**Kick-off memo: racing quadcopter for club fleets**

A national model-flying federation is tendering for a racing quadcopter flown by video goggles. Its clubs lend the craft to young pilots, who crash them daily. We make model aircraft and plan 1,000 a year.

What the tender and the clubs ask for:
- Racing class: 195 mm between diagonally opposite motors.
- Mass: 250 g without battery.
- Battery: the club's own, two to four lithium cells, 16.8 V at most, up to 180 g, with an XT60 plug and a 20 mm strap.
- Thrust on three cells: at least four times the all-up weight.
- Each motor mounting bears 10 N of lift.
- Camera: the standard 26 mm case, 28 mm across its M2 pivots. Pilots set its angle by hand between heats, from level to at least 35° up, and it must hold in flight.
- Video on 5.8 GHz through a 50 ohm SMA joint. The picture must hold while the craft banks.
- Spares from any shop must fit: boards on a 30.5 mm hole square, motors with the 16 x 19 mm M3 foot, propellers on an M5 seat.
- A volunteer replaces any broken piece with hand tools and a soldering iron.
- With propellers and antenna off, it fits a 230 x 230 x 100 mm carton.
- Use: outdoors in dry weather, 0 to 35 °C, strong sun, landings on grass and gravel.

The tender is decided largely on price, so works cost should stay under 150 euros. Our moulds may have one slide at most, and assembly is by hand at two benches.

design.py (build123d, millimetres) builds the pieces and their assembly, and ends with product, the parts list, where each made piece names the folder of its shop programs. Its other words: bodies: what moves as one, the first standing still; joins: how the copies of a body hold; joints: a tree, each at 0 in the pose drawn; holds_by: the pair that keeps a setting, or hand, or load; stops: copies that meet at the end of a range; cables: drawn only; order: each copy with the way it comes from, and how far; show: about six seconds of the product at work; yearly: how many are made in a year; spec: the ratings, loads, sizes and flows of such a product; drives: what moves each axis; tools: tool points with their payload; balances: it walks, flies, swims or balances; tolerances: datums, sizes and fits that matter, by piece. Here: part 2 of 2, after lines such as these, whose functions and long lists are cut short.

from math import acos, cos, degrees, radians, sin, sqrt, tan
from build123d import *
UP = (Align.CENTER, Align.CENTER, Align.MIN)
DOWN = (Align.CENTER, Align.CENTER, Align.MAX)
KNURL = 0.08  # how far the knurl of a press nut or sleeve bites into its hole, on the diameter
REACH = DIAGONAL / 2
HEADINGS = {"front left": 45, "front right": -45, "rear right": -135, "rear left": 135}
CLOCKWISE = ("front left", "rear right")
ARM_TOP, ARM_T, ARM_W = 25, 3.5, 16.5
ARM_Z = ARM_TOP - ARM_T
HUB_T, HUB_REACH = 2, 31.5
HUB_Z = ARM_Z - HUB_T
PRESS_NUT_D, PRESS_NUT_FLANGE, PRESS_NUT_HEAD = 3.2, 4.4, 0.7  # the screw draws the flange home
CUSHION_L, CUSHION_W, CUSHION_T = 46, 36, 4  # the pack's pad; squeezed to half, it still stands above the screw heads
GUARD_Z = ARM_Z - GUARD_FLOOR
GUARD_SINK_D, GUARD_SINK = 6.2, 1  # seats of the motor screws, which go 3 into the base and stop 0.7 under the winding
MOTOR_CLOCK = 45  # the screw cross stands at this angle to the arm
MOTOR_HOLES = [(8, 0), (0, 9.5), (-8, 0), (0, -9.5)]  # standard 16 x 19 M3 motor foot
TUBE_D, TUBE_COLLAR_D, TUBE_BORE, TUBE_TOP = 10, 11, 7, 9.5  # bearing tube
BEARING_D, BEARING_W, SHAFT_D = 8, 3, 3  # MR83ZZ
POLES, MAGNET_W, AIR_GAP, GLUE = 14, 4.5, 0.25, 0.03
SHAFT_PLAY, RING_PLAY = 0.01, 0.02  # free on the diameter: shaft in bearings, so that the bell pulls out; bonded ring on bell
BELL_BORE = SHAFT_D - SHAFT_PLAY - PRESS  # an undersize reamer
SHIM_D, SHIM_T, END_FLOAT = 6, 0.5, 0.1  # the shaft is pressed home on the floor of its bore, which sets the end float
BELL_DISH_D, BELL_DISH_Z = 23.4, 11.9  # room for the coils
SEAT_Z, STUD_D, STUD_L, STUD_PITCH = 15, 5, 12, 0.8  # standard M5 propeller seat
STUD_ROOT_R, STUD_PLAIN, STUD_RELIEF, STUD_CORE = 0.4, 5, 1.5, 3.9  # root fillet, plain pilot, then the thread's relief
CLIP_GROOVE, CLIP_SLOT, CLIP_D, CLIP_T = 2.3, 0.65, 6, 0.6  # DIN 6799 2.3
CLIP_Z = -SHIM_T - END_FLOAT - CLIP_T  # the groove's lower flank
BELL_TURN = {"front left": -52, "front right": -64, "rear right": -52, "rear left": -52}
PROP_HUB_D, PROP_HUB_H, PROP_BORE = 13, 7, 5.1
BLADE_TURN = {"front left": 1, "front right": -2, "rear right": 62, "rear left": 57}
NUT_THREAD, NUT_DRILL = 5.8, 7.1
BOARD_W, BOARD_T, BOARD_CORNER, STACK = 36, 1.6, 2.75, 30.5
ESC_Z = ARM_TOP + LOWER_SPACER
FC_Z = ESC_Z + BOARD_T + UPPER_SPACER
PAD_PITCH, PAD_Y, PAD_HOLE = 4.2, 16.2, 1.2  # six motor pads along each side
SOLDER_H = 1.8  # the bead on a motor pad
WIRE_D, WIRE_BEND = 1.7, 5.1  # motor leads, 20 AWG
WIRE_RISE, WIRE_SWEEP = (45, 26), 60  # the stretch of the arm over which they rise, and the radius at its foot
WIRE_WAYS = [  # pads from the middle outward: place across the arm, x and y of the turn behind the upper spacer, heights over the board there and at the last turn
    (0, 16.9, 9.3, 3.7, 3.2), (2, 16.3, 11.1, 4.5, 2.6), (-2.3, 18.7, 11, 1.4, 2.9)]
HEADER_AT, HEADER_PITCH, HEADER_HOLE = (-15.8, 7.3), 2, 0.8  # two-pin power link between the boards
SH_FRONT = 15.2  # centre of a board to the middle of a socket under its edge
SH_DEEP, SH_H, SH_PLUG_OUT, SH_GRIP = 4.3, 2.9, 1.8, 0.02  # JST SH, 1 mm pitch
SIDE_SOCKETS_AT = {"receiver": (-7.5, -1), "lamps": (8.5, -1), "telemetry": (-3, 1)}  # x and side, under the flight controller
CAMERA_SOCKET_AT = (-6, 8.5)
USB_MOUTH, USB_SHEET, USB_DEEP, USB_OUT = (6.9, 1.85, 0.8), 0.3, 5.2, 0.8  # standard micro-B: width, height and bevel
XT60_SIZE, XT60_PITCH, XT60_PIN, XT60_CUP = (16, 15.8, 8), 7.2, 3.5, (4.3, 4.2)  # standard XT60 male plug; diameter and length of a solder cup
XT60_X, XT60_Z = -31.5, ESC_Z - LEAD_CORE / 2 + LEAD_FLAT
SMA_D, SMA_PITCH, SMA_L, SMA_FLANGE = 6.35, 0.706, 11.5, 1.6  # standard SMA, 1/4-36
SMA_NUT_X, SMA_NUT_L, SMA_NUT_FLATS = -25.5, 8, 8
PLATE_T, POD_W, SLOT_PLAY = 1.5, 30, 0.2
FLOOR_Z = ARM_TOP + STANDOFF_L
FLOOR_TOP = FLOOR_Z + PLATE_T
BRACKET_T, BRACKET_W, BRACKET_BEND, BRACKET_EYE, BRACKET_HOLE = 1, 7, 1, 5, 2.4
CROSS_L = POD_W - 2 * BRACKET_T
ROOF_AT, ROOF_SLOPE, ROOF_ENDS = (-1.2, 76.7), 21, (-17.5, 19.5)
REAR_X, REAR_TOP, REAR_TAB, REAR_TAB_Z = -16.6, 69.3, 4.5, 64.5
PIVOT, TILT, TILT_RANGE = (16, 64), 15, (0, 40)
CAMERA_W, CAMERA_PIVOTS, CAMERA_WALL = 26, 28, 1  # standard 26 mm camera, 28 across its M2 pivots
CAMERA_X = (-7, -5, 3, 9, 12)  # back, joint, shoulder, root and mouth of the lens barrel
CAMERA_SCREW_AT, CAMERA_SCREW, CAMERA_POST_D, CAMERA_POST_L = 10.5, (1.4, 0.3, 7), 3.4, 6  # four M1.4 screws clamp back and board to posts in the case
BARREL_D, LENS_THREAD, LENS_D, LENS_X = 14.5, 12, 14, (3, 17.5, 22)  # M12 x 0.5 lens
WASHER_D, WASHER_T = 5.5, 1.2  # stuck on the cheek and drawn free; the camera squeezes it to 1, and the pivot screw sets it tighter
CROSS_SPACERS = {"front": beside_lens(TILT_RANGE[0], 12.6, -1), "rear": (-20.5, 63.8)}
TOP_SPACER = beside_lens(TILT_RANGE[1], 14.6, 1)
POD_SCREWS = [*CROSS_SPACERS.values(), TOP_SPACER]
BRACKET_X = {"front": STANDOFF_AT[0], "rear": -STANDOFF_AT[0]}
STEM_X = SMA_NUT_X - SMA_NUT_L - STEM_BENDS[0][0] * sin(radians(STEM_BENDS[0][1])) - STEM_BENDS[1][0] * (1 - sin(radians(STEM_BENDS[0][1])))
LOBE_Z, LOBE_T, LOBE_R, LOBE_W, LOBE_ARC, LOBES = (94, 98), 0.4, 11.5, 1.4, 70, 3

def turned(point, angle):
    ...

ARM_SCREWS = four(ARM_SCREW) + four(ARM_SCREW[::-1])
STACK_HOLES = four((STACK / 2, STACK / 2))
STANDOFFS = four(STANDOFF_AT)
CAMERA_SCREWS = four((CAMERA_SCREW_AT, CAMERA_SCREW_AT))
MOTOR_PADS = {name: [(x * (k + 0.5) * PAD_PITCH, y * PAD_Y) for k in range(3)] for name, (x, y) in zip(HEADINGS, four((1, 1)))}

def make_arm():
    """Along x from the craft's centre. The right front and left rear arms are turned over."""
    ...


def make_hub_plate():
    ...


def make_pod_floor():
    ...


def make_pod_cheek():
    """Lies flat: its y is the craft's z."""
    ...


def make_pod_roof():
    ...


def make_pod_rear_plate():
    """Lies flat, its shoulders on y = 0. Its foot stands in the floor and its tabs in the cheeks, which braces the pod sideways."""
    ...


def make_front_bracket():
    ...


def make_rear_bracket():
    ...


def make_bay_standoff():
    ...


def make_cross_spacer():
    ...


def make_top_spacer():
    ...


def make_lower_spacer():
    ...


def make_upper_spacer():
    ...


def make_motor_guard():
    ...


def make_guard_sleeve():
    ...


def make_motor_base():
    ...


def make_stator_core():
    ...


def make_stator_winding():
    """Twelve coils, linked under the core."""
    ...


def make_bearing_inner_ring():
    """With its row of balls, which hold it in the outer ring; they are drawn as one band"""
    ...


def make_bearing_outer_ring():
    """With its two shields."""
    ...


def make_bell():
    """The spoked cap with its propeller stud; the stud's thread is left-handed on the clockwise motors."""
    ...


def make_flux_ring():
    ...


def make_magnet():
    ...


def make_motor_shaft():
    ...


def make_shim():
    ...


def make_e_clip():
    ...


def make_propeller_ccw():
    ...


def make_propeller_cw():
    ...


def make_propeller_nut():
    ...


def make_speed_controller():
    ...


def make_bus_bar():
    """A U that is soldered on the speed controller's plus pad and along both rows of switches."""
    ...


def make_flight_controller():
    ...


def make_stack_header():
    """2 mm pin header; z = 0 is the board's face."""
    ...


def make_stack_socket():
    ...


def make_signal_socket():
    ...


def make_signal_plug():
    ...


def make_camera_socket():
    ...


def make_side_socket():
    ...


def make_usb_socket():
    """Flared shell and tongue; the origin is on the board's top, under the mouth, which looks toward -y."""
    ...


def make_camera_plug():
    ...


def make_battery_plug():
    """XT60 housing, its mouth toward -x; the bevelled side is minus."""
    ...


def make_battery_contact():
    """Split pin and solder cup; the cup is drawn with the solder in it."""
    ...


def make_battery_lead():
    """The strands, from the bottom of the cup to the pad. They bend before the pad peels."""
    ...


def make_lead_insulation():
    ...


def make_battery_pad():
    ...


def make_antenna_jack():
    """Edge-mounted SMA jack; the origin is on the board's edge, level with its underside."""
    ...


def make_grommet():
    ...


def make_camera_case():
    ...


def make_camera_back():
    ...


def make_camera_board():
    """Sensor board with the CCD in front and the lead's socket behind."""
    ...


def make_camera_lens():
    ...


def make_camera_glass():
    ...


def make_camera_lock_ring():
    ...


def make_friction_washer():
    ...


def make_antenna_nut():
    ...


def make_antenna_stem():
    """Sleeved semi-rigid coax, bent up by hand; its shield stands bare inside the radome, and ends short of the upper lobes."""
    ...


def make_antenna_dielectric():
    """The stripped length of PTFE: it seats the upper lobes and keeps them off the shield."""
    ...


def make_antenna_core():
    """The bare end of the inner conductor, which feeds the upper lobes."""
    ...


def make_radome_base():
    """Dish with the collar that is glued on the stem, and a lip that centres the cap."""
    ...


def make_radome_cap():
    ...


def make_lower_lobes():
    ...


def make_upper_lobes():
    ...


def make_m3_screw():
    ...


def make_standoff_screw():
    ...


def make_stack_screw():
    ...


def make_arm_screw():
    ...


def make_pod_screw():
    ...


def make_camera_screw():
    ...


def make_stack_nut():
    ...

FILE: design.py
def make_press_nut():
    with BuildPart() as nut:
        Cylinder((PRESS_NUT_D + KNURL) / 2, HUB_T - 0.2, align=UP)
        Cylinder(PRESS_NUT_FLANGE / 2, PRESS_NUT_HEAD, align=DOWN)
        Hole(1)
    return nut.part


# ---------------------------------------------------------------- places

OVER = Rot(180, 0, 0)
ROTORS = list(HEADINGS)
ANTICLOCKWISE = tuple(name for name in ROTORS if name not in CLOCKWISE)
AXES = {name: turned((REACH, 0), heading) for name, heading in HEADINGS.items()}
CAMERA = Pos(PIVOT[0], 0, PIVOT[1]) * Rot(0, -TILT, 0)
CAMERA_SOCKET = Pos(CAMERA_SOCKET_AT[0] + SH_H / 2, CAMERA_SOCKET_AT[1], FC_Z + BOARD_T + SH_DEEP / 2) * Rot(0, -90, 0)
BATTERY_POLES = [Pos(XT60_X, side * XT60_PITCH / 2, XT60_Z) for side in (1, -1)]  # plus, minus
SIGNAL_SOCKETS = [Pos(SH_FRONT, 0, z) * OVER for z in (ESC_Z, FC_Z)]


def on_arm(name, z, turn=0):
    """On a motor's axis, turned from the arm's direction."""
    return Location((*AXES[name], z), (0, 0, HEADINGS[name] + turn))


def on_rotor(name, z=0, turn=BELL_TURN):
    return Location((*AXES[name], ARM_TOP + z), (0, 0, turn[name]))


def across(x, z, y, side):
    """z of the piece points out of the pod on that side."""
    return Pos(x, side * y, z) * Rot(-90 * side, 0, 0)


if __name__ == "__main__":
    arm, guard, cheek, standoff, cross_spacer = make_arm(), make_motor_guard(), make_pod_cheek(), make_bay_standoff(), make_cross_spacer()
    base, core, winding, inner_ring, outer_ring = make_motor_base(), make_stator_core(), make_stator_winding(), make_bearing_inner_ring(), make_bearing_outer_ring()
    bell, flux_ring, magnet, shaft, shim, clip = make_bell(), make_flux_ring(), make_magnet(), make_motor_shaft(), make_shim(), make_e_clip()
    propeller_cw, propeller_ccw, nut = make_propeller_cw(), make_propeller_ccw(), make_propeller_nut()
    lower_spacer, upper_spacer, contact, socket, plug = make_lower_spacer(), make_upper_spacer(), make_battery_contact(), make_signal_socket(), make_signal_plug()
    m3_screw, standoff_screw, stack_screw, sleeve = make_m3_screw(), make_standoff_screw(), make_stack_screw(), make_guard_sleeve()
    arm_screw, pod_screw, press_nut, stack_nut, friction_washer = make_arm_screw(), make_pod_screw(), make_press_nut(), make_stack_nut(), make_friction_washer()
    side_socket, lead, insulation, camera_screw = make_side_socket(), make_battery_lead(), make_lead_insulation(), make_camera_screw()
    seats = [on_arm(name, ARM_TOP + z) for name in ROTORS for z in (0, TUBE_TOP - BEARING_W)]
    screw_seats = [on_arm(name, GUARD_Z + GUARD_SINK, MOTOR_CLOCK) * Pos(*at) for name in ROTORS for at in MOTOR_HOLES]
    assembly = Compound(children=[
        Pos(0, 0, HUB_Z) * make_hub_plate(),  # Hub plate-1
        *[Rot(0, 0, HEADINGS[name]) * (Pos(0, 0, ARM_Z) if name in CLOCKWISE else Pos(0, 0, ARM_TOP) * OVER) * arm for name in ROTORS],  # Arm
        *[Pos(*at, HUB_Z) * press_nut for at in ARM_SCREWS],  # Press nut
        *[Pos(*at, ARM_TOP) * arm_screw for at in ARM_SCREWS],  # Arm screw
        *[on_arm(name, GUARD_Z) * guard for name in ROTORS],  # Motor guard
        *[place * sleeve for place in screw_seats],  # Guard sleeve
        *[place * OVER * m3_screw for place in screw_seats],  # Motor screw
        *[on_arm(name, ARM_TOP, MOTOR_CLOCK) * base for name in ROTORS],  # Motor base
        *[on_arm(name, ARM_TOP) * core for name in ROTORS],  # Motor stator
        *[on_arm(name, ARM_TOP) * winding for name in ROTORS],  # Motor winding
        *[seat * outer_ring for seat in seats],  # Bearing outer ring
        *[seat * inner_ring for seat in seats],  # Bearing inner ring
        *[on_rotor(name) * bell for name in CLOCKWISE],  # Motor bell CW
        *[on_rotor(name) * bell for name in ANTICLOCKWISE],  # Motor bell CCW
        *[on_rotor(name) * flux_ring for name in ROTORS],  # Motor flux ring
        *[on_rotor(name) * Rot(0, 0, k * 360 / POLES) * magnet for name in ROTORS for k in range(POLES)],  # Motor magnet
        *[on_rotor(name) * shaft for name in ROTORS],  # Motor shaft
        *[on_rotor(name, z) * shim for name in ROTORS for z in (-SHIM_T, TUBE_TOP)],  # Shim
        *[on_arm(name, ARM_TOP + CLIP_Z + CLIP_SLOT - CLIP_T) * clip for name in ROTORS],  # E-clip
        *[on_rotor(name, SEAT_Z, BLADE_TURN) * propeller_cw for name in CLOCKWISE],  # Propeller CW
        *[on_rotor(name, SEAT_Z, BLADE_TURN) * propeller_ccw for name in ANTICLOCKWISE],  # Propeller CCW
        *[on_rotor(name, SEAT_Z + PROP_HUB_H) * nut for name in CLOCKWISE],  # Propeller nut CW
        *[on_rotor(name, SEAT_Z + PROP_HUB_H) * nut for name in ANTICLOCKWISE],  # Propeller nut CCW
        *[Pos(*at, HUB_Z) * OVER * stack_screw for at in STACK_HOLES],  # Stack screw
        *[Pos(*at, ARM_TOP) * lower_spacer for at in STACK_HOLES],  # Lower spacer
        Pos(0, 0, ESC_Z) * make_speed_controller(),  # Speed controller-1
        Pos(0, 0, ESC_Z + BOARD_T) * make_bus_bar(),  # Bus bar-1
        Pos(XT60_X, 0, XT60_Z) * make_battery_plug(),  # Battery plug-1
        *[pole * contact for pole in BATTERY_POLES],  # Battery contact
        *[pole * lead for pole in BATTERY_POLES],  # Battery lead
        BATTERY_POLES[0] * insulation,  # Plus insulation-1
        BATTERY_POLES[1] * insulation,  # Minus insulation-1
        Pos(0, 0, HUB_Z - CUSHION_T) * make_battery_pad(),  # Battery pad-1
        Pos(*HEADER_AT, ESC_Z + BOARD_T) * make_stack_socket(),  # Stack socket-1
        *[Pos(*at, ESC_Z + BOARD_T) * upper_spacer for at in STACK_HOLES],  # Upper spacer
        Pos(0, 0, FC_Z) * make_flight_controller(),  # Flight controller-1
        Pos(*HEADER_AT, FC_Z) * OVER * make_stack_header(),  # Stack header-1
        *[Pos(*at, FC_Z + BOARD_T) * stack_nut for at in STACK_HOLES],  # Stack nut
        *[place * socket for place in SIGNAL_SOCKETS],  # Signal socket
        *[place * plug for place in SIGNAL_SOCKETS],  # Signal plug
        *[Location((x, side * SH_FRONT, FC_Z), (0, 0, 90 * side)) * OVER * side_socket for x, side in SIDE_SOCKETS_AT.values()],  # Side socket
        Pos(0, -BOARD_W / 2 - USB_OUT, FC_Z + BOARD_T) * make_usb_socket(),  # USB socket-1
        CAMERA_SOCKET * make_camera_socket(),  # Camera socket-1
        CAMERA_SOCKET * make_camera_plug(),  # Camera plug-1
        Pos(-BOARD_W / 2, 0, FC_Z) * make_antenna_jack(),  # Antenna jack-1
        *[Pos(*at, ARM_TOP) * standoff for at in STANDOFFS],  # Bay standoff
        *[Pos(*at, HUB_Z) * OVER * standoff_screw for at in STANDOFFS],  # Standoff screw
        Pos(0, 0, FLOOR_Z) * make_pod_floor(),  # Pod floor-1
        Pos(BRACKET_X["front"], 0, FLOOR_TOP) * make_front_bracket(),  # Front bracket-1
        Pos(BRACKET_X["rear"], 0, FLOOR_TOP) * make_rear_bracket(),  # Rear bracket-1
        *[Pos(*at, FLOOR_TOP + BRACKET_T) * m3_screw for at in STANDOFFS],  # Floor screw
        Pos(*CAMERA_SOCKET_AT, FLOOR_Z) * make_grommet(),  # Grommet-1
        *[Pos(0, y, 0) * Rot(90, 0, 0) * cheek for y in (POD_W / 2 + PLATE_T, -POD_W / 2)],  # Pod cheek
        Pos(ROOF_AT[0], 0, ROOF_AT[1]) * Rot(0, -ROOF_SLOPE, 0) * Pos(0, 0, -PLATE_T / 2) * make_pod_roof(),  # Pod roof-1
        Plane.YZ.offset(REAR_X - PLATE_T / 2).location * Pos(0, FLOOR_TOP) * make_pod_rear_plate(),  # Pod rear plate-1
        *[across(*at, -CROSS_L / 2, 1) * cross_spacer for at in CROSS_SPACERS.values()],  # Cross spacer
        across(*TOP_SPACER, -POD_W / 2, 1) * make_top_spacer(),  # Top spacer-1
        *[across(*at, POD_W / 2 + PLATE_T, side) * pod_screw for side in (1, -1) for at in POD_SCREWS],  # Pod screw
        *[across(*PIVOT, POD_W / 2 + PLATE_T, side) * pod_screw for side in (1, -1)],  # Pivot screw
        *[across(*PIVOT, POD_W / 2 - WASHER_T, side) * friction_washer for side in (1, -1)],  # Friction washer
        CAMERA * make_camera_case(),  # Camera case-1
        CAMERA * make_camera_back(),  # Camera back-1
        CAMERA * make_camera_board(),  # Camera board-1
        *[CAMERA * Pos(CAMERA_X[0], *at) * Rot(0, -90, 0) * camera_screw for at in CAMERA_SCREWS],  # Camera screw
        CAMERA * make_camera_lens(),  # Camera lens-1
        CAMERA * make_camera_glass(),  # Camera glass-1
        CAMERA * make_camera_lock_ring(),  # Camera lock ring-1
        Pos(0, 0, FC_Z) * make_antenna_nut(),  # Antenna nut-1
        Location() * make_antenna_stem(),  # Antenna stem-1
        Pos(STEM_X, 0, LOBE_Z[1]) * make_antenna_dielectric(),  # Antenna dielectric-1
        Pos(STEM_X, 0, LOBE_Z[1]) * make_antenna_core(),  # Antenna core-1
        Pos(STEM_X, 0, 0) * make_radome_base(),  # Radome base-1
        Pos(STEM_X, 0, LOBE_Z[0]) * make_lower_lobes(),  # Lower lobes-1
        Pos(STEM_X, 0, LOBE_Z[1]) * make_upper_lobes(),  # Upper lobes-1
        Pos(STEM_X, 0, 0) * make_radome_cap(),  # Radome cap-1
    ])


# ---------------------------------------------------------------- the product

X, Y, Z = [1, 0, 0], [0, 1, 0], [0, 0, 1]
AFT, RIGHT, BELOW = [-1, 0, 0], [0, -1, 0], [0, 0, -1]
CARBON = {"material": "phenolic laminate", "finish": "#2b2c2e plastic"}
BRIGHT = {"material": "aluminium 6061-T6", "finish": "aluminium"}
BRACKET = {"material": "aluminium 5052-H32", "finish": "black anodised"}
BLACK = "black plastic"
CAMERA_UNIT = "FPV camera, 1/3 inch CCD, 800 lines PAL, 5 V 0.5 W, 26 mm case with brass M2 inserts, M12 lens"
STATOR_UNIT = "wound stator of brushless outrunner motor 2205, 12 slots, 2600 KV, 16.8 V 20 A"
BEARING_UNIT = "ball bearing MR83ZZ 3 x 8 x 3"
PLUG_UNIT = "XT60 male battery plug with solder cups, 60 A"
WIRE_UNIT = "silicone wire 12 AWG, cut, stripped and tinned"
LEAD_UNIT = "semi-rigid coax lead RG405, sleeved, with SMA plug, 50 ohm"


def copies(name, *numbers):
    return [f"{name}-{n}" for n in numbers]


def thread(male, d, pitch, start, end, **more):
    return {"male": male, "d": d, "pitch": pitch, "from": list(start), "to": list(end), **more}


def put(names, way, travel, **more):
    return {"put": names if isinstance(names, list) else [names], "from": way, "travel": travel, **more}


def stud_thread(**hand):
    return [thread(True, STUD_D, STUD_PITCH, (0, 0, SEAT_Z + STUD_PLAIN + STUD_RELIEF), (0, 0, SEAT_Z + STUD_L), **hand)]


def nut_thread(**hand):
    return [thread(False, STUD_D, STUD_PITCH, (0, 0, 0), (0, 0, NUT_THREAD), **hand)]


def lens_thread(male, start, end):
    return thread(male, LENS_THREAD, 0.5, (start, 0, 0), (end, 0, 0))


M2_BUTTON = {"material": "steel", "finish": "blackened steel", "grams": 0.2, "threads": [thread(True, 2, 0.4, (0, 0, 0), (0, 0, -6))]}
PIECES = {
    "Hub plate": {"folder": "hub_plate", **CARBON},
    "Arm": {"folder": "arm", **CARBON},
    "Pod floor": {"folder": "pod_floor", **CARBON},
    "Pod cheek": {"folder": "pod_cheek", **CARBON},
    "Pod roof": {"folder": "pod_roof", **CARBON},
    "Pod rear plate": {"folder": "pod_rear_plate", **CARBON},
    "Bay standoff": {"folder": "bay_standoff", **BRIGHT},
    "Cross spacer": {"folder": "cross_spacer", **BRIGHT},
    "Top spacer": {"folder": "top_spacer", **BRIGHT},
    "Front bracket": {"folder": "front_bracket", **BRACKET},
    "Rear bracket": {"folder": "rear_bracket", **BRACKET},
    "Battery pad": {"folder": "battery_pad", "material": "foam", "finish": "black rubber"},  # firm EVA sheet with an adhesive back
    "Lower spacer": {"folder": "lower_spacer", **BRIGHT},
    "Upper spacer": {"folder": "upper_spacer", **BRIGHT},
    "Motor guard": {"folder": "motor_guard", "material": "PA6", "finish": BLACK},
    "Motor base": {"folder": "motor_base", **BRIGHT},
    "Motor bell CW": {"folder": "motor_bell_cw", "material": "aluminium 7075-T6", "finish": "aluminium", "threads": stud_thread(left=True)},
    "Motor bell CCW": {"folder": "motor_bell_ccw", "material": "aluminium 7075-T6", "finish": "aluminium", "threads": stud_thread()},
    "Motor flux ring": {"folder": "motor_flux_ring", "material": "mild steel S235", "finish": "blackened steel"},
    "Motor shaft": {"folder": "motor_shaft", "material": "stainless steel 420", "finish": "steel"},
    "Propeller CW": {"folder": "propeller_cw", "material": "PA6-GF30", "finish": BLACK},
    "Propeller CCW": {"folder": "propeller_ccw", "material": "PA6-GF30", "finish": BLACK},
    # A clockwise rotor has left-hand threads, so that the propeller's drag tightens its nut; 0.3 N m on the nut holds three times the peak torque
    "Propeller nut CW": {"folder": "propeller_nut_cw", **BRIGHT, "threads": nut_thread(left=True)},
    "Propeller nut CCW": {"folder": "propeller_nut_ccw", "material": "aluminium 6061-T6", "finish": "black anodised", "threads": nut_thread()},
    "Speed controller": {"folder": "speed_controller", "material": "FR4", "finish": BLACK},
    "Bus bar": {"folder": "bus_bar", "material": "copper", "finish": "tin"},
    "Flight controller": {"folder": "flight_controller", "material": "FR4", "finish": BLACK},
    "Radome base": {"folder": "radome_base", "material": "ASA", "finish": BLACK},
    "Radome cap": {"folder": "radome_cap", "material": "ASA", "finish": BLACK},
    "Lower lobes": {"folder": "lower_lobes", "material": "brass C260", "finish": "brass"},
    "Upper lobes": {"folder": "upper_lobes", "material": "brass C260", "finish": "brass"},
    "Motor stator": {"bought": STATOR_UNIT, "material": "silicon steel, epoxy coated", "finish": "#4c6b3c paint", "grams": 5.8},
    "Motor winding": {"bought": STATOR_UNIT, "material": "copper", "finish": "copper", "grams": 5.2},
    "Motor magnet": {"bought": "neodymium arc magnet N52SH 4.5 x 5 x 1.6 for brushless motor rotor", "material": "neodymium", "finish": "nickel", "grams": 0.28},
    "Bearing outer ring": {"bought": BEARING_UNIT, "material": "bearing steel", "finish": "steel", "grams": 0.45},
    "Bearing inner ring": {"bought": BEARING_UNIT, "material": "bearing steel", "finish": "steel", "grams": 0.2},
    "Shim": {"bought": "shim ring 3 x 6 x 0.5, steel, DIN 988", "material": "steel", "finish": "steel", "grams": 0.08},
    "E-clip": {"bought": "DIN6799 2.3"},
    "Press nut": {"bought": "knurled press nut M2 for laminate", "material": "stainless steel", "finish": "steel", "grams": 0.13,
                  "threads": [thread(False, 2, 0.4, (0, 0, -PRESS_NUT_HEAD), (0, 0, HUB_T - 0.2))]},
    "Guard sleeve": {"bought": "knurled compression sleeve 3.2 x 5 x 1.5 for plastics, aluminium", "material": "aluminium", "finish": "aluminium", "grams": 0.05},
    "Arm screw": {"bought": "ISO4762 M2x6 with thread lock patch", "finish": "stainless steel"},
    "Motor screw": {"bought": "ISO7380 M3x8 with thread lock patch", "finish": "blackened steel"},
    "Standoff screw": {"bought": "ISO7380 M3x10 with thread lock patch", "finish": "blackened steel"},
    "Floor screw": {"bought": "ISO7380 M3x8 with thread lock patch", "finish": "blackened steel"},
    "Stack screw": {"bought": "ISO7380 M3x22 with thread lock patch", "finish": "blackened steel"},
    "Stack nut": {"bought": "ISO4032 M3", "finish": "blackened steel"},
    "Pod screw": {"bought": "button head socket screw M2x6 with thread lock patch", **M2_BUTTON},
    # The pivots lock by friction (DIN 267-28) and go in dry: they can be set again, and no adhesive reaches the camera's ABS case
    "Pivot screw": {"bought": "button head socket screw M2x6 with nylon patch", **M2_BUTTON},
    "Friction washer": {"bought": "self-adhesive rubber washer 2.2 x 5.5 x 1.2", "material": "rubber", "finish": "black rubber", "grams": 0.03},
    "Grommet": {"bought": "rubber grommet for a 6 mm hole, 6 x 4, 1.5 mm panel", "material": "rubber", "finish": "black rubber", "grams": 0.23, "flexible": True},
    "Battery plug": {"bought": PLUG_UNIT, "material": "nylon", "finish": "#c9a13b plastic", "grams": 1.3},
    "Battery contact": {"bought": PLUG_UNIT, "material": "brass", "finish": "gold", "grams": 1.2},
    "Battery lead": {"bought": WIRE_UNIT, "material": "tinned copper", "finish": "tin", "grams": 0.55},
    "Plus insulation": {"bought": WIRE_UNIT, "material": "silicone", "finish": "#b01414 plastic", "grams": 0.04},
    "Minus insulation": {"bought": WIRE_UNIT, "material": "silicone", "finish": BLACK, "grams": 0.04},
    "Stack socket": {"bought": "pin header, female 1x2, 2 mm pitch, 4.3 mm high", "material": "pbt", "finish": BLACK, "grams": 0.05},
    "Stack header": {"bought": "pin header 1x2, 2 mm pitch, straight", "material": "pbt and brass", "finish": BLACK, "grams": 0.06},
    "Signal socket": {"bought": "JST SH socket, 4 ways, side entry", "material": "nylon", "finish": "white plastic", "grams": 0.1},
    "Signal plug": {"bought": "JST SH plug, 4 ways", "material": "nylon", "finish": "white plastic", "grams": 0.06},
    "Side socket": {"bought": "JST SH socket, 3 ways, side entry", "material": "nylon", "finish": "white plastic", "grams": 0.08},
    "USB socket": {"bought": "micro-USB B socket, surface mount", "material": "stainless steel", "finish": "stainless steel", "grams": 0.22},
    "Camera socket": {"bought": "JST SH socket, 3 ways, top entry", "material": "nylon", "finish": "white plastic", "grams": 0.08},
    "Camera plug": {"bought": "JST SH plug, 3 ways", "material": "nylon", "finish": "white plastic", "grams": 0.05},
    "Antenna jack": {"bought": "SMA jack, edge mount, 50 ohm", "material": "brass", "finish": "gold", "grams": 2,
                     "threads": [thread(True, SMA_D, SMA_PITCH, (-SMA_FLANGE - 2, 0, 0), (-SMA_L, 0, 0))]},
    "Antenna nut": {"bought": LEAD_UNIT, "material": "brass", "finish": "gold", "grams": 2.2,
                    "threads": [thread(False, SMA_D, SMA_PITCH, (SMA_NUT_X, 0, 0), (-BOARD_W / 2 - SMA_L, 0, 0))]},
    "Antenna stem": {"bought": LEAD_UNIT, "material": "copper and PTFE", "finish": BLACK, "grams": 2.2},
    "Antenna dielectric": {"bought": LEAD_UNIT, "material": "PTFE", "finish": "white plastic", "grams": 0.005},
    "Antenna core": {"bought": LEAD_UNIT, "material": "copper", "finish": "copper", "grams": 0.002},
    "Camera case": {"bought": CAMERA_UNIT, "material": "ABS", "finish": BLACK, "grams": 2.4,
                    "threads": [lens_thread(False, *CAMERA_X[3:]),
                                *(thread(False, 2, 0.4, (0, side * CAMERA_PIVOTS / 2, 0), (0, side * (CAMERA_PIVOTS / 2 - 5), 0)) for side in (1, -1)),
                                *(thread(False, *CAMERA_SCREW[:2], (CAMERA_X[1] + 1, *at), (CAMERA_X[1] + 1 + CAMERA_POST_L, *at)) for at in CAMERA_SCREWS)]},
    "Camera screw": {"bought": CAMERA_UNIT, "material": "steel", "finish": "blackened steel", "grams": 0.08,
                     "threads": [thread(True, *CAMERA_SCREW[:2], (0, 0, 0), (0, 0, -CAMERA_SCREW[2]))]},
    "Camera back": {"bought": CAMERA_UNIT, "material": "ABS", "finish": BLACK, "grams": 0.8},
    "Camera board": {"bought": CAMERA_UNIT, "material": "FR4", "finish": "#1c5a30 plastic", "grams": 3.2},
    "Camera lens": {"bought": CAMERA_UNIT, "material": "aluminium and glass", "finish": BLACK, "grams": 4.2, "threads": [lens_thread(True, *LENS_X[:2])]},
    "Camera glass": {"bought": CAMERA_UNIT, "material": "glass", "finish": "#3c4250 plastic", "grams": 0.5},
    "Camera lock ring": {"bought": CAMERA_UNIT, "material": "aluminium", "finish": BLACK, "grams": 0.9, "threads": [lens_thread(False, CAMERA_X[4], LENS_X[1] - 0.5)]},
}
SIDE_SOCKETS = copies("Side socket", 1, 2, 3)
CAMERA_PARTS = [f"Camera {part}-1" for part in ("case", "back", "board", "lens", "glass", "lock ring")] + copies("Camera screw", 1, 2, 3, 4)


def rotor_parts(name):
    """The copies of one motor and its propeller."""
    n = ROTORS.index(name) + 1
    hand = f"CW-{CLOCKWISE.index(name) + 1}" if name in CLOCKWISE else f"CCW-{ANTICLOCKWISE.index(name) + 1}"
    pair, cross = (2 * n - 1, 2 * n), range(4 * n - 3, 4 * n + 1)
    return {"arm": f"Arm-{n}", "guard": f"Motor guard-{n}", "sleeves": copies("Guard sleeve", *cross), "screws": copies("Motor screw", *cross), "base": f"Motor base-{n}",
            "stator": f"Motor stator-{n}", "winding": f"Motor winding-{n}", "outer": copies("Bearing outer ring", *pair), "inner": copies("Bearing inner ring", *pair),
            "bell": f"Motor bell {hand}", "ring": f"Motor flux ring-{n}", "magnets": copies("Motor magnet", *range(POLES * (n - 1) + 1, POLES * n + 1)),
            "shaft": f"Motor shaft-{n}", "shims": copies("Shim", *pair), "clip": f"E-clip-{n}", "propeller": f"Propeller {hand}", "nut": f"Propeller nut {hand}"}


MOTORS = {name: rotor_parts(name) for name in ROTORS}


def motor_joins(m):
    return [[m["stator"], m["base"], "glue"], [m["shaft"], m["bell"], "press"], [m["ring"], m["bell"], "glue"],
            *([ring, m["base"], "press"] for ring in m["outer"]), *([magnet, m["ring"], "glue"] for magnet in m["magnets"]),
            *([sleeve, m["guard"], "press"] for sleeve in m["sleeves"])]


def motor_steps(name, m):
    """Once its glue has cured, each bell is spun and trimmed with balancing putty to grade G 6.3."""
    side = [-c for c in turned((1, 0), HEADINGS[name])] + [0]
    return [{"group": f"{name} bell", "steps": [{"put": [m["bell"]]}, put(m["shaft"], BELOW, 10), put(m["ring"], BELOW, 5), put(m["magnets"], BELOW, 8), put(m["shims"][1], BELOW, 16)]},
            {"group": f"{name} motor", "steps": [
                {"put": [m["base"]]}, put([m["outer"][0], m["inner"][0]], BELOW, 6), put([m["outer"][1], m["inner"][1]], Z, 6), put([m["stator"], m["winding"]], Z, 10),
                put(f"@{name} bell", Z, 16), put(m["shims"][0], BELOW, 4), put(m["clip"], side, 6)]},
            {"group": f"{name} guard", "steps": [{"put": [m["guard"]]}, put(m["sleeves"], BELOW, 4)]}]


def motor_leads(name):
    """Three leads: from the winding, along the arm, up between standoff and spacer, and over the speed controller onto their pads."""
    sx, sy = (1 if c > 0 else -1 for c in AXES[name])
    low, board, leads = ARM_TOP + WIRE_D / 2 + 0.05, ESC_Z + BOARD_T, []
    for (pad_x, _), (off, x, y, high, last) in zip(MOTOR_PADS["front left"], WIRE_WAYS):
        on_the_arm = [(REACH - 8, off, low + 1.2), (REACH - 16, off, low), (WIRE_RISE[0], off, low), (WIRE_RISE[1], (y - x) / sqrt(2), board + high)]
        corners = [*((*turned(p, 45), p[2]) for p in on_the_arm), (x, y, board + high), (pad_x, y, board + last), (pad_x, PAD_Y, board + SOLDER_H - 0.4)]
        lead = FilletPolyline([(sx * u, sy * v, z) for u, v, z in corners], radius=[WIRE_SWEEP] * 2 + [WIRE_BEND] * 3).wire()
        leads.append({"d": WIRE_D, "finish": "black rubber", "through": [["frame", list(lead @ (k / 48)), list(lead % (k / 48))] for k in range(49)]})
    return leads


def signal_lead(y, colour):
    x, low, high = SH_FRONT + SH_DEEP / 2 + SH_PLUG_OUT, ESC_Z - SH_H / 2, FC_Z - SH_H / 2
    r = (high - low) / 2
    return {"d": 0.9, "finish": colour, "through": [["frame", [x, y, low], X], ["frame", [x + 2, y, low], X], ["frame", [x + 2 + r, y, low + r], Z], ["frame", [x + 2, y, high], AFT], ["frame", [x, y, high], AFT]]}


def camera_lead(y, colour):
    """A loop behind the camera leaves slack for its tilt, and for drawing it out of the pod."""
    start, back = (CAMERA * Pos(CAMERA_X[1] - 3, y, 5)).position, [-cos(radians(TILT)), 0, -sin(radians(TILT))]
    x, grommet_y = CAMERA_SOCKET_AT
    return {"d": 0.9, "finish": colour, "through": [["camera", list(start), back], ["frame", [x, y - 5, 62]], ["frame", [x - 6, y, 58], Y],
                                                    ["frame", [x, grommet_y + y, FLOOR_TOP + 2], BELOW],
                                                    ["frame", [x, grommet_y + y, FC_Z + BOARD_T + SH_DEEP + SH_PLUG_OUT], BELOW]]}


ALL4 = (1, 2, 3, 4)
product = {
    "name": "195 mm FPV racing quadcopter",
    "yearly": 1000,
    "pieces": PIECES,
    # Only its press fit holds a bell on its shaft, so both are held to close bands
    "tolerances": {**{f"Motor bell {hand}": {"features": [{"at": [BELL_BORE / 2, 0, BELL_DISH_Z], "size": "H6"}]} for hand in ("CW", "CCW")},
                   "Motor shaft": {"features": [{"at": [(SHAFT_D - SHAFT_PLAY) / 2, 0, BELL_DISH_Z], "size": "h5"}]}},
    "bodies": {"frame": ["Hub plate-1"],
               **{f"{name} rotor": [m["bell"], m["ring"], *m["magnets"], m["shaft"], *m["inner"], *m["shims"], m["clip"], m["propeller"], m["nut"]] for name, m in MOTORS.items()},
               "camera": [*CAMERA_PARTS, *copies("Pivot screw", 1, 2)]},
    "joins": [*(join for m in MOTORS.values() for join in motor_joins(m)),
              *([nut, "Hub plate-1", "press"] for nut in copies("Press nut", *range(1, 9))),
              *([part, "Speed controller-1", "solder"] for part in ("Bus bar-1", "Battery lead-1", "Battery lead-2", "Stack socket-1", "Signal socket-1")),
              *([f"Battery lead-{n}", f"Battery contact-{n}", "solder"] for n in (1, 2)),
              ["Battery pad-1", "Hub plate-1", "glue"], *([f"Friction washer-{n}", f"Pod cheek-{n}", "glue"] for n in (1, 2)),
              *([part, "Flight controller-1", "solder"] for part in ("Stack header-1", "Signal socket-2", *SIDE_SOCKETS, "USB socket-1", "Camera socket-1", "Antenna jack-1")),
              # the three plugs hold by their housings' ribs and pull out by hand
              ["Signal plug-1", "Signal socket-1", "press"], ["Signal plug-2", "Signal socket-2", "press"], ["Camera plug-1", "Camera socket-1", "press"],
              ["Camera glass-1", "Camera lens-1", "glue"], ["Radome base-1", "Antenna stem-1", "glue"], ["Radome cap-1", "Radome base-1", "glue"],
              ["Lower lobes-1", "Antenna stem-1", "solder"], ["Upper lobes-1", "Antenna core-1", "solder"]],
    "joints": [*({"name": name, "type": "hinge", "on": "frame", "moves": f"{name} rotor", "at": [*AXES[name], ARM_TOP + TUBE_TOP / 2], "axis": Z} for name in ROTORS),
               {"name": "camera tilt", "type": "hinge", "on": "frame", "moves": "camera", "at": [PIVOT[0], 0, PIVOT[1]], "axis": RIGHT,
                "range": [end - TILT for end in TILT_RANGE], "holds_by": ["Friction washer-1", "Camera case-1"]}],
    "stops": [{"joint": "camera tilt", "at": end - TILT, "between": ["Camera lock ring-1", spacer]} for end, spacer in zip(TILT_RANGE, ("Cross spacer-1", "Top spacer-1"))],
    # 2600 rpm a volt is 3.67 mN m an ampere: 0.07 N m at 20 A, 0.14 at 40 A, and 38,500 rpm at 14.8 V
    # With its propeller each lifts 5 N at 11.1 V and 17 A, and 8 N at 14.8 V and 26 A; the craft hovers with its pack at 11,000 rpm and 0.013 N m
    "drives": [{"joint": name, "by": [m["stator"], m["ring"]], "rated": 0.07, "peak": 0.14, "speed": 231000} for name, m in MOTORS.items()],
    # The owner's pack lies on the pad, and hangs lower than the feet; its strap, up to 20 x 2.5, runs across the hub through the clear gap under the speed controller
    "tools": [{"on": "Hub plate-1", "at": [0, 0, HUB_Z], "payload_kg": 0.18}],
    "balances": True,

    # Rails
    #   VBAT  6 to 16.8 V, two to four cells; 5 A in the hover, 60 A lasting (the plug's rating), 130 A for seconds at full throttle: the owner's pack, through the XT60 plug
    #         and two 12 AWG leads to the speed controller's bus bar; 1 A of it goes up the stack header. No fuse; the flight controller warns of a low pack
    #         Three polymer capacitors damp the leads' ringing, and a suppressor diode takes what is left
    #   10V   speed controller's first regulator, 40 mA: four gate drivers and the second regulator; on two cells it follows the pack, 0.4 V under it
    #   3V3   speed controller's second regulator, 25 mA: four commutation processors
    #   5V    flight controller's step-down converter, 2 A: video transmitter, camera, the owner's receiver
    #   3V3   flight controller's regulator, 150 mA: processor, gyroscope and text overlay; fed by one diode from 5V and by another from USB, which feeds nothing else
    # Loads
    #   each motor: one channel of the speed controller (gate driver, six MOSFETs of 1.9 milliohm, 20 A, 40 A peak), three 20 AWG leads along its arm;
    #         they are laid on their pads and soldered from above before the flight controller goes on; back-EMF sensing, no encoder or brake
    #   four throttle signals: flight controller to speed controller, by the looped four-wire lead at the front
    #   camera: 5 V, ground and video by three wires through the grommet; antenna: the transmitter's SMA jack
    #   stop: the handset disarms the motors, as does a lost signal; pulling the XT60 plug isolates the craft
    "cables": [*(lead for name in ROTORS for lead in motor_leads(name)),
               *(signal_lead(y, f"{colour} plastic") for y, colour in zip((-1.5, -0.5, 0.5, 1.5), ("#c8b84a", "#3c3c3c", "#2040a0", "#1e8032"))),
               *(camera_lead(y, f"{colour} plastic") for y, colour in zip((-1, 0, 1), ("#b01414", "black", "#c8b84a")))],
    "order": [
        {"put": ["Hub plate-1"]},
        put(copies("Press nut", *range(1, 9)), BELOW, 5),
        *(put(m["arm"], Z, 10) for m in MOTORS.values()),
        put(copies("Arm screw", *range(1, 9)), Z, 10),
        *(step for name, m in MOTORS.items() for step in (*motor_steps(name, m), put(f"@{name} guard", BELOW, 20), put(f"@{name} motor", Z, 20), put(m["screws"], BELOW, 12))),
        put(copies("Stack screw", *ALL4), BELOW, 25),
        put(copies("Lower spacer", *ALL4), Z, 20),
        {"group": "battery lead", "steps": [{"put": ["Battery plug-1", *copies("Battery contact", 1, 2)]},
                                            put(["Battery lead-1", "Plus insulation-1"], X, 6), put(["Battery lead-2", "Minus insulation-1"], X, 6)]},
        {"group": "speed controller", "steps": [{"put": ["Speed controller-1"]}, put("Bus bar-1", Z, 4), put("Stack socket-1", Z, 6), put("Signal socket-1", BELOW, 4),
                                                put("@battery lead", BELOW, 8)]},
        put("@speed controller", Z, 20),
        put(copies("Upper spacer", *ALL4), Z, 15),
        {"group": "flight controller", "steps": [{"put": ["Flight controller-1"]}, put(["Stack header-1", "Signal socket-2", *SIDE_SOCKETS], BELOW, 6),
                                                 put(["USB socket-1", "Camera socket-1"], Z, 4), put("Antenna jack-1", AFT, 8)]},
        put("@flight controller", Z, 12),
        put(copies("Stack nut", *ALL4), Z, 6),
        put(copies("Signal plug", 1, 2), X, 6),
        put("Camera plug-1", Z, 6),
        put(copies("Bay standoff", *ALL4), Z, 25),
        put(copies("Standoff screw", *ALL4), BELOW, 12),  # for service the whole pod lifts off at these four screws
        {"group": "floor", "steps": [{"put": ["Pod floor-1"]}, put("Grommet-1", Z, 6)]},  # the grommet is slipped on the camera's lead first
        put("@floor", Z, 10),
        put(["Front bracket-1", "Rear bracket-1"], Z, 5),
        put(copies("Floor screw", *ALL4), Z, 25),
        put("Pod rear plate-1", Z, 4),  # it and the roof sit dry in their slots, trapped by the screwed cheeks, and can be swapped after a crash
        *({"group": f"{side} cheek", "steps": [{"put": [f"Pod cheek-{n}"]}, put(f"Friction washer-{n}", inside, 4)]} for n, side, inside in ((1, "left", RIGHT), (2, "right", Y))),
        put("@left cheek", Y, 4),
        *(step for n in (1, 2) for step in (put(f"Cross spacer-{n}", Z, 8), put(f"Pod screw-{n}", Y, 8))),
        put(CAMERA_PARTS, Z, 40),
        put("Pivot screw-1", Y, 8),
        put("Top spacer-1", RIGHT, 35),
        put("Pod screw-3", Y, 8),
        put("Pod roof-1", RIGHT, 35),
        put("@right cheek", RIGHT, 6),
        put([*copies("Pod screw", 4, 5, 6), "Pivot screw-2"], RIGHT, 8),
        put("Battery pad-1", BELOW, 5),
        {"group": "antenna", "steps": [{"put": ["Antenna stem-1", "Antenna nut-1", "Antenna dielectric-1", "Antenna core-1"]},
                                       put("Radome base-1", Z, 22), put("Lower lobes-1", Z, 8), put("Upper lobes-1", Z, 4), put("Radome cap-1", Z, 12)]},
        put("@antenna", AFT, 8),
        put([m["propeller"] for m in MOTORS.values()], Z, 15),
        put([m["nut"] for m in MOTORS.values()], Z, 8),
    ],
    "show": [{"move": {"camera tilt": TILT_RANGE[0] - TILT}, "seconds": 0.6},
             {"move": {"camera tilt": TILT_RANGE[1] - TILT}, "seconds": 1},
             {"move": {name: -360 if name in CLOCKWISE else 360 for name in ROTORS}, "seconds": 1.4},
             {"move": {name: -3240 if name in CLOCKWISE else 3240 for name in ROTORS}, "seconds": 3, "steady": True}],
    "spec": {"grams": 250, "volts": 16.8, "mates": [["Flight controller-1", "holes 30.5"], ["Speed controller-1", "holes 30.5"]],
             "loads": [{"on": m["base"], "newtons": 10, "way": Z, "at": [*AXES[name], ARM_TOP]} for name, m in MOTORS.items()]},
}
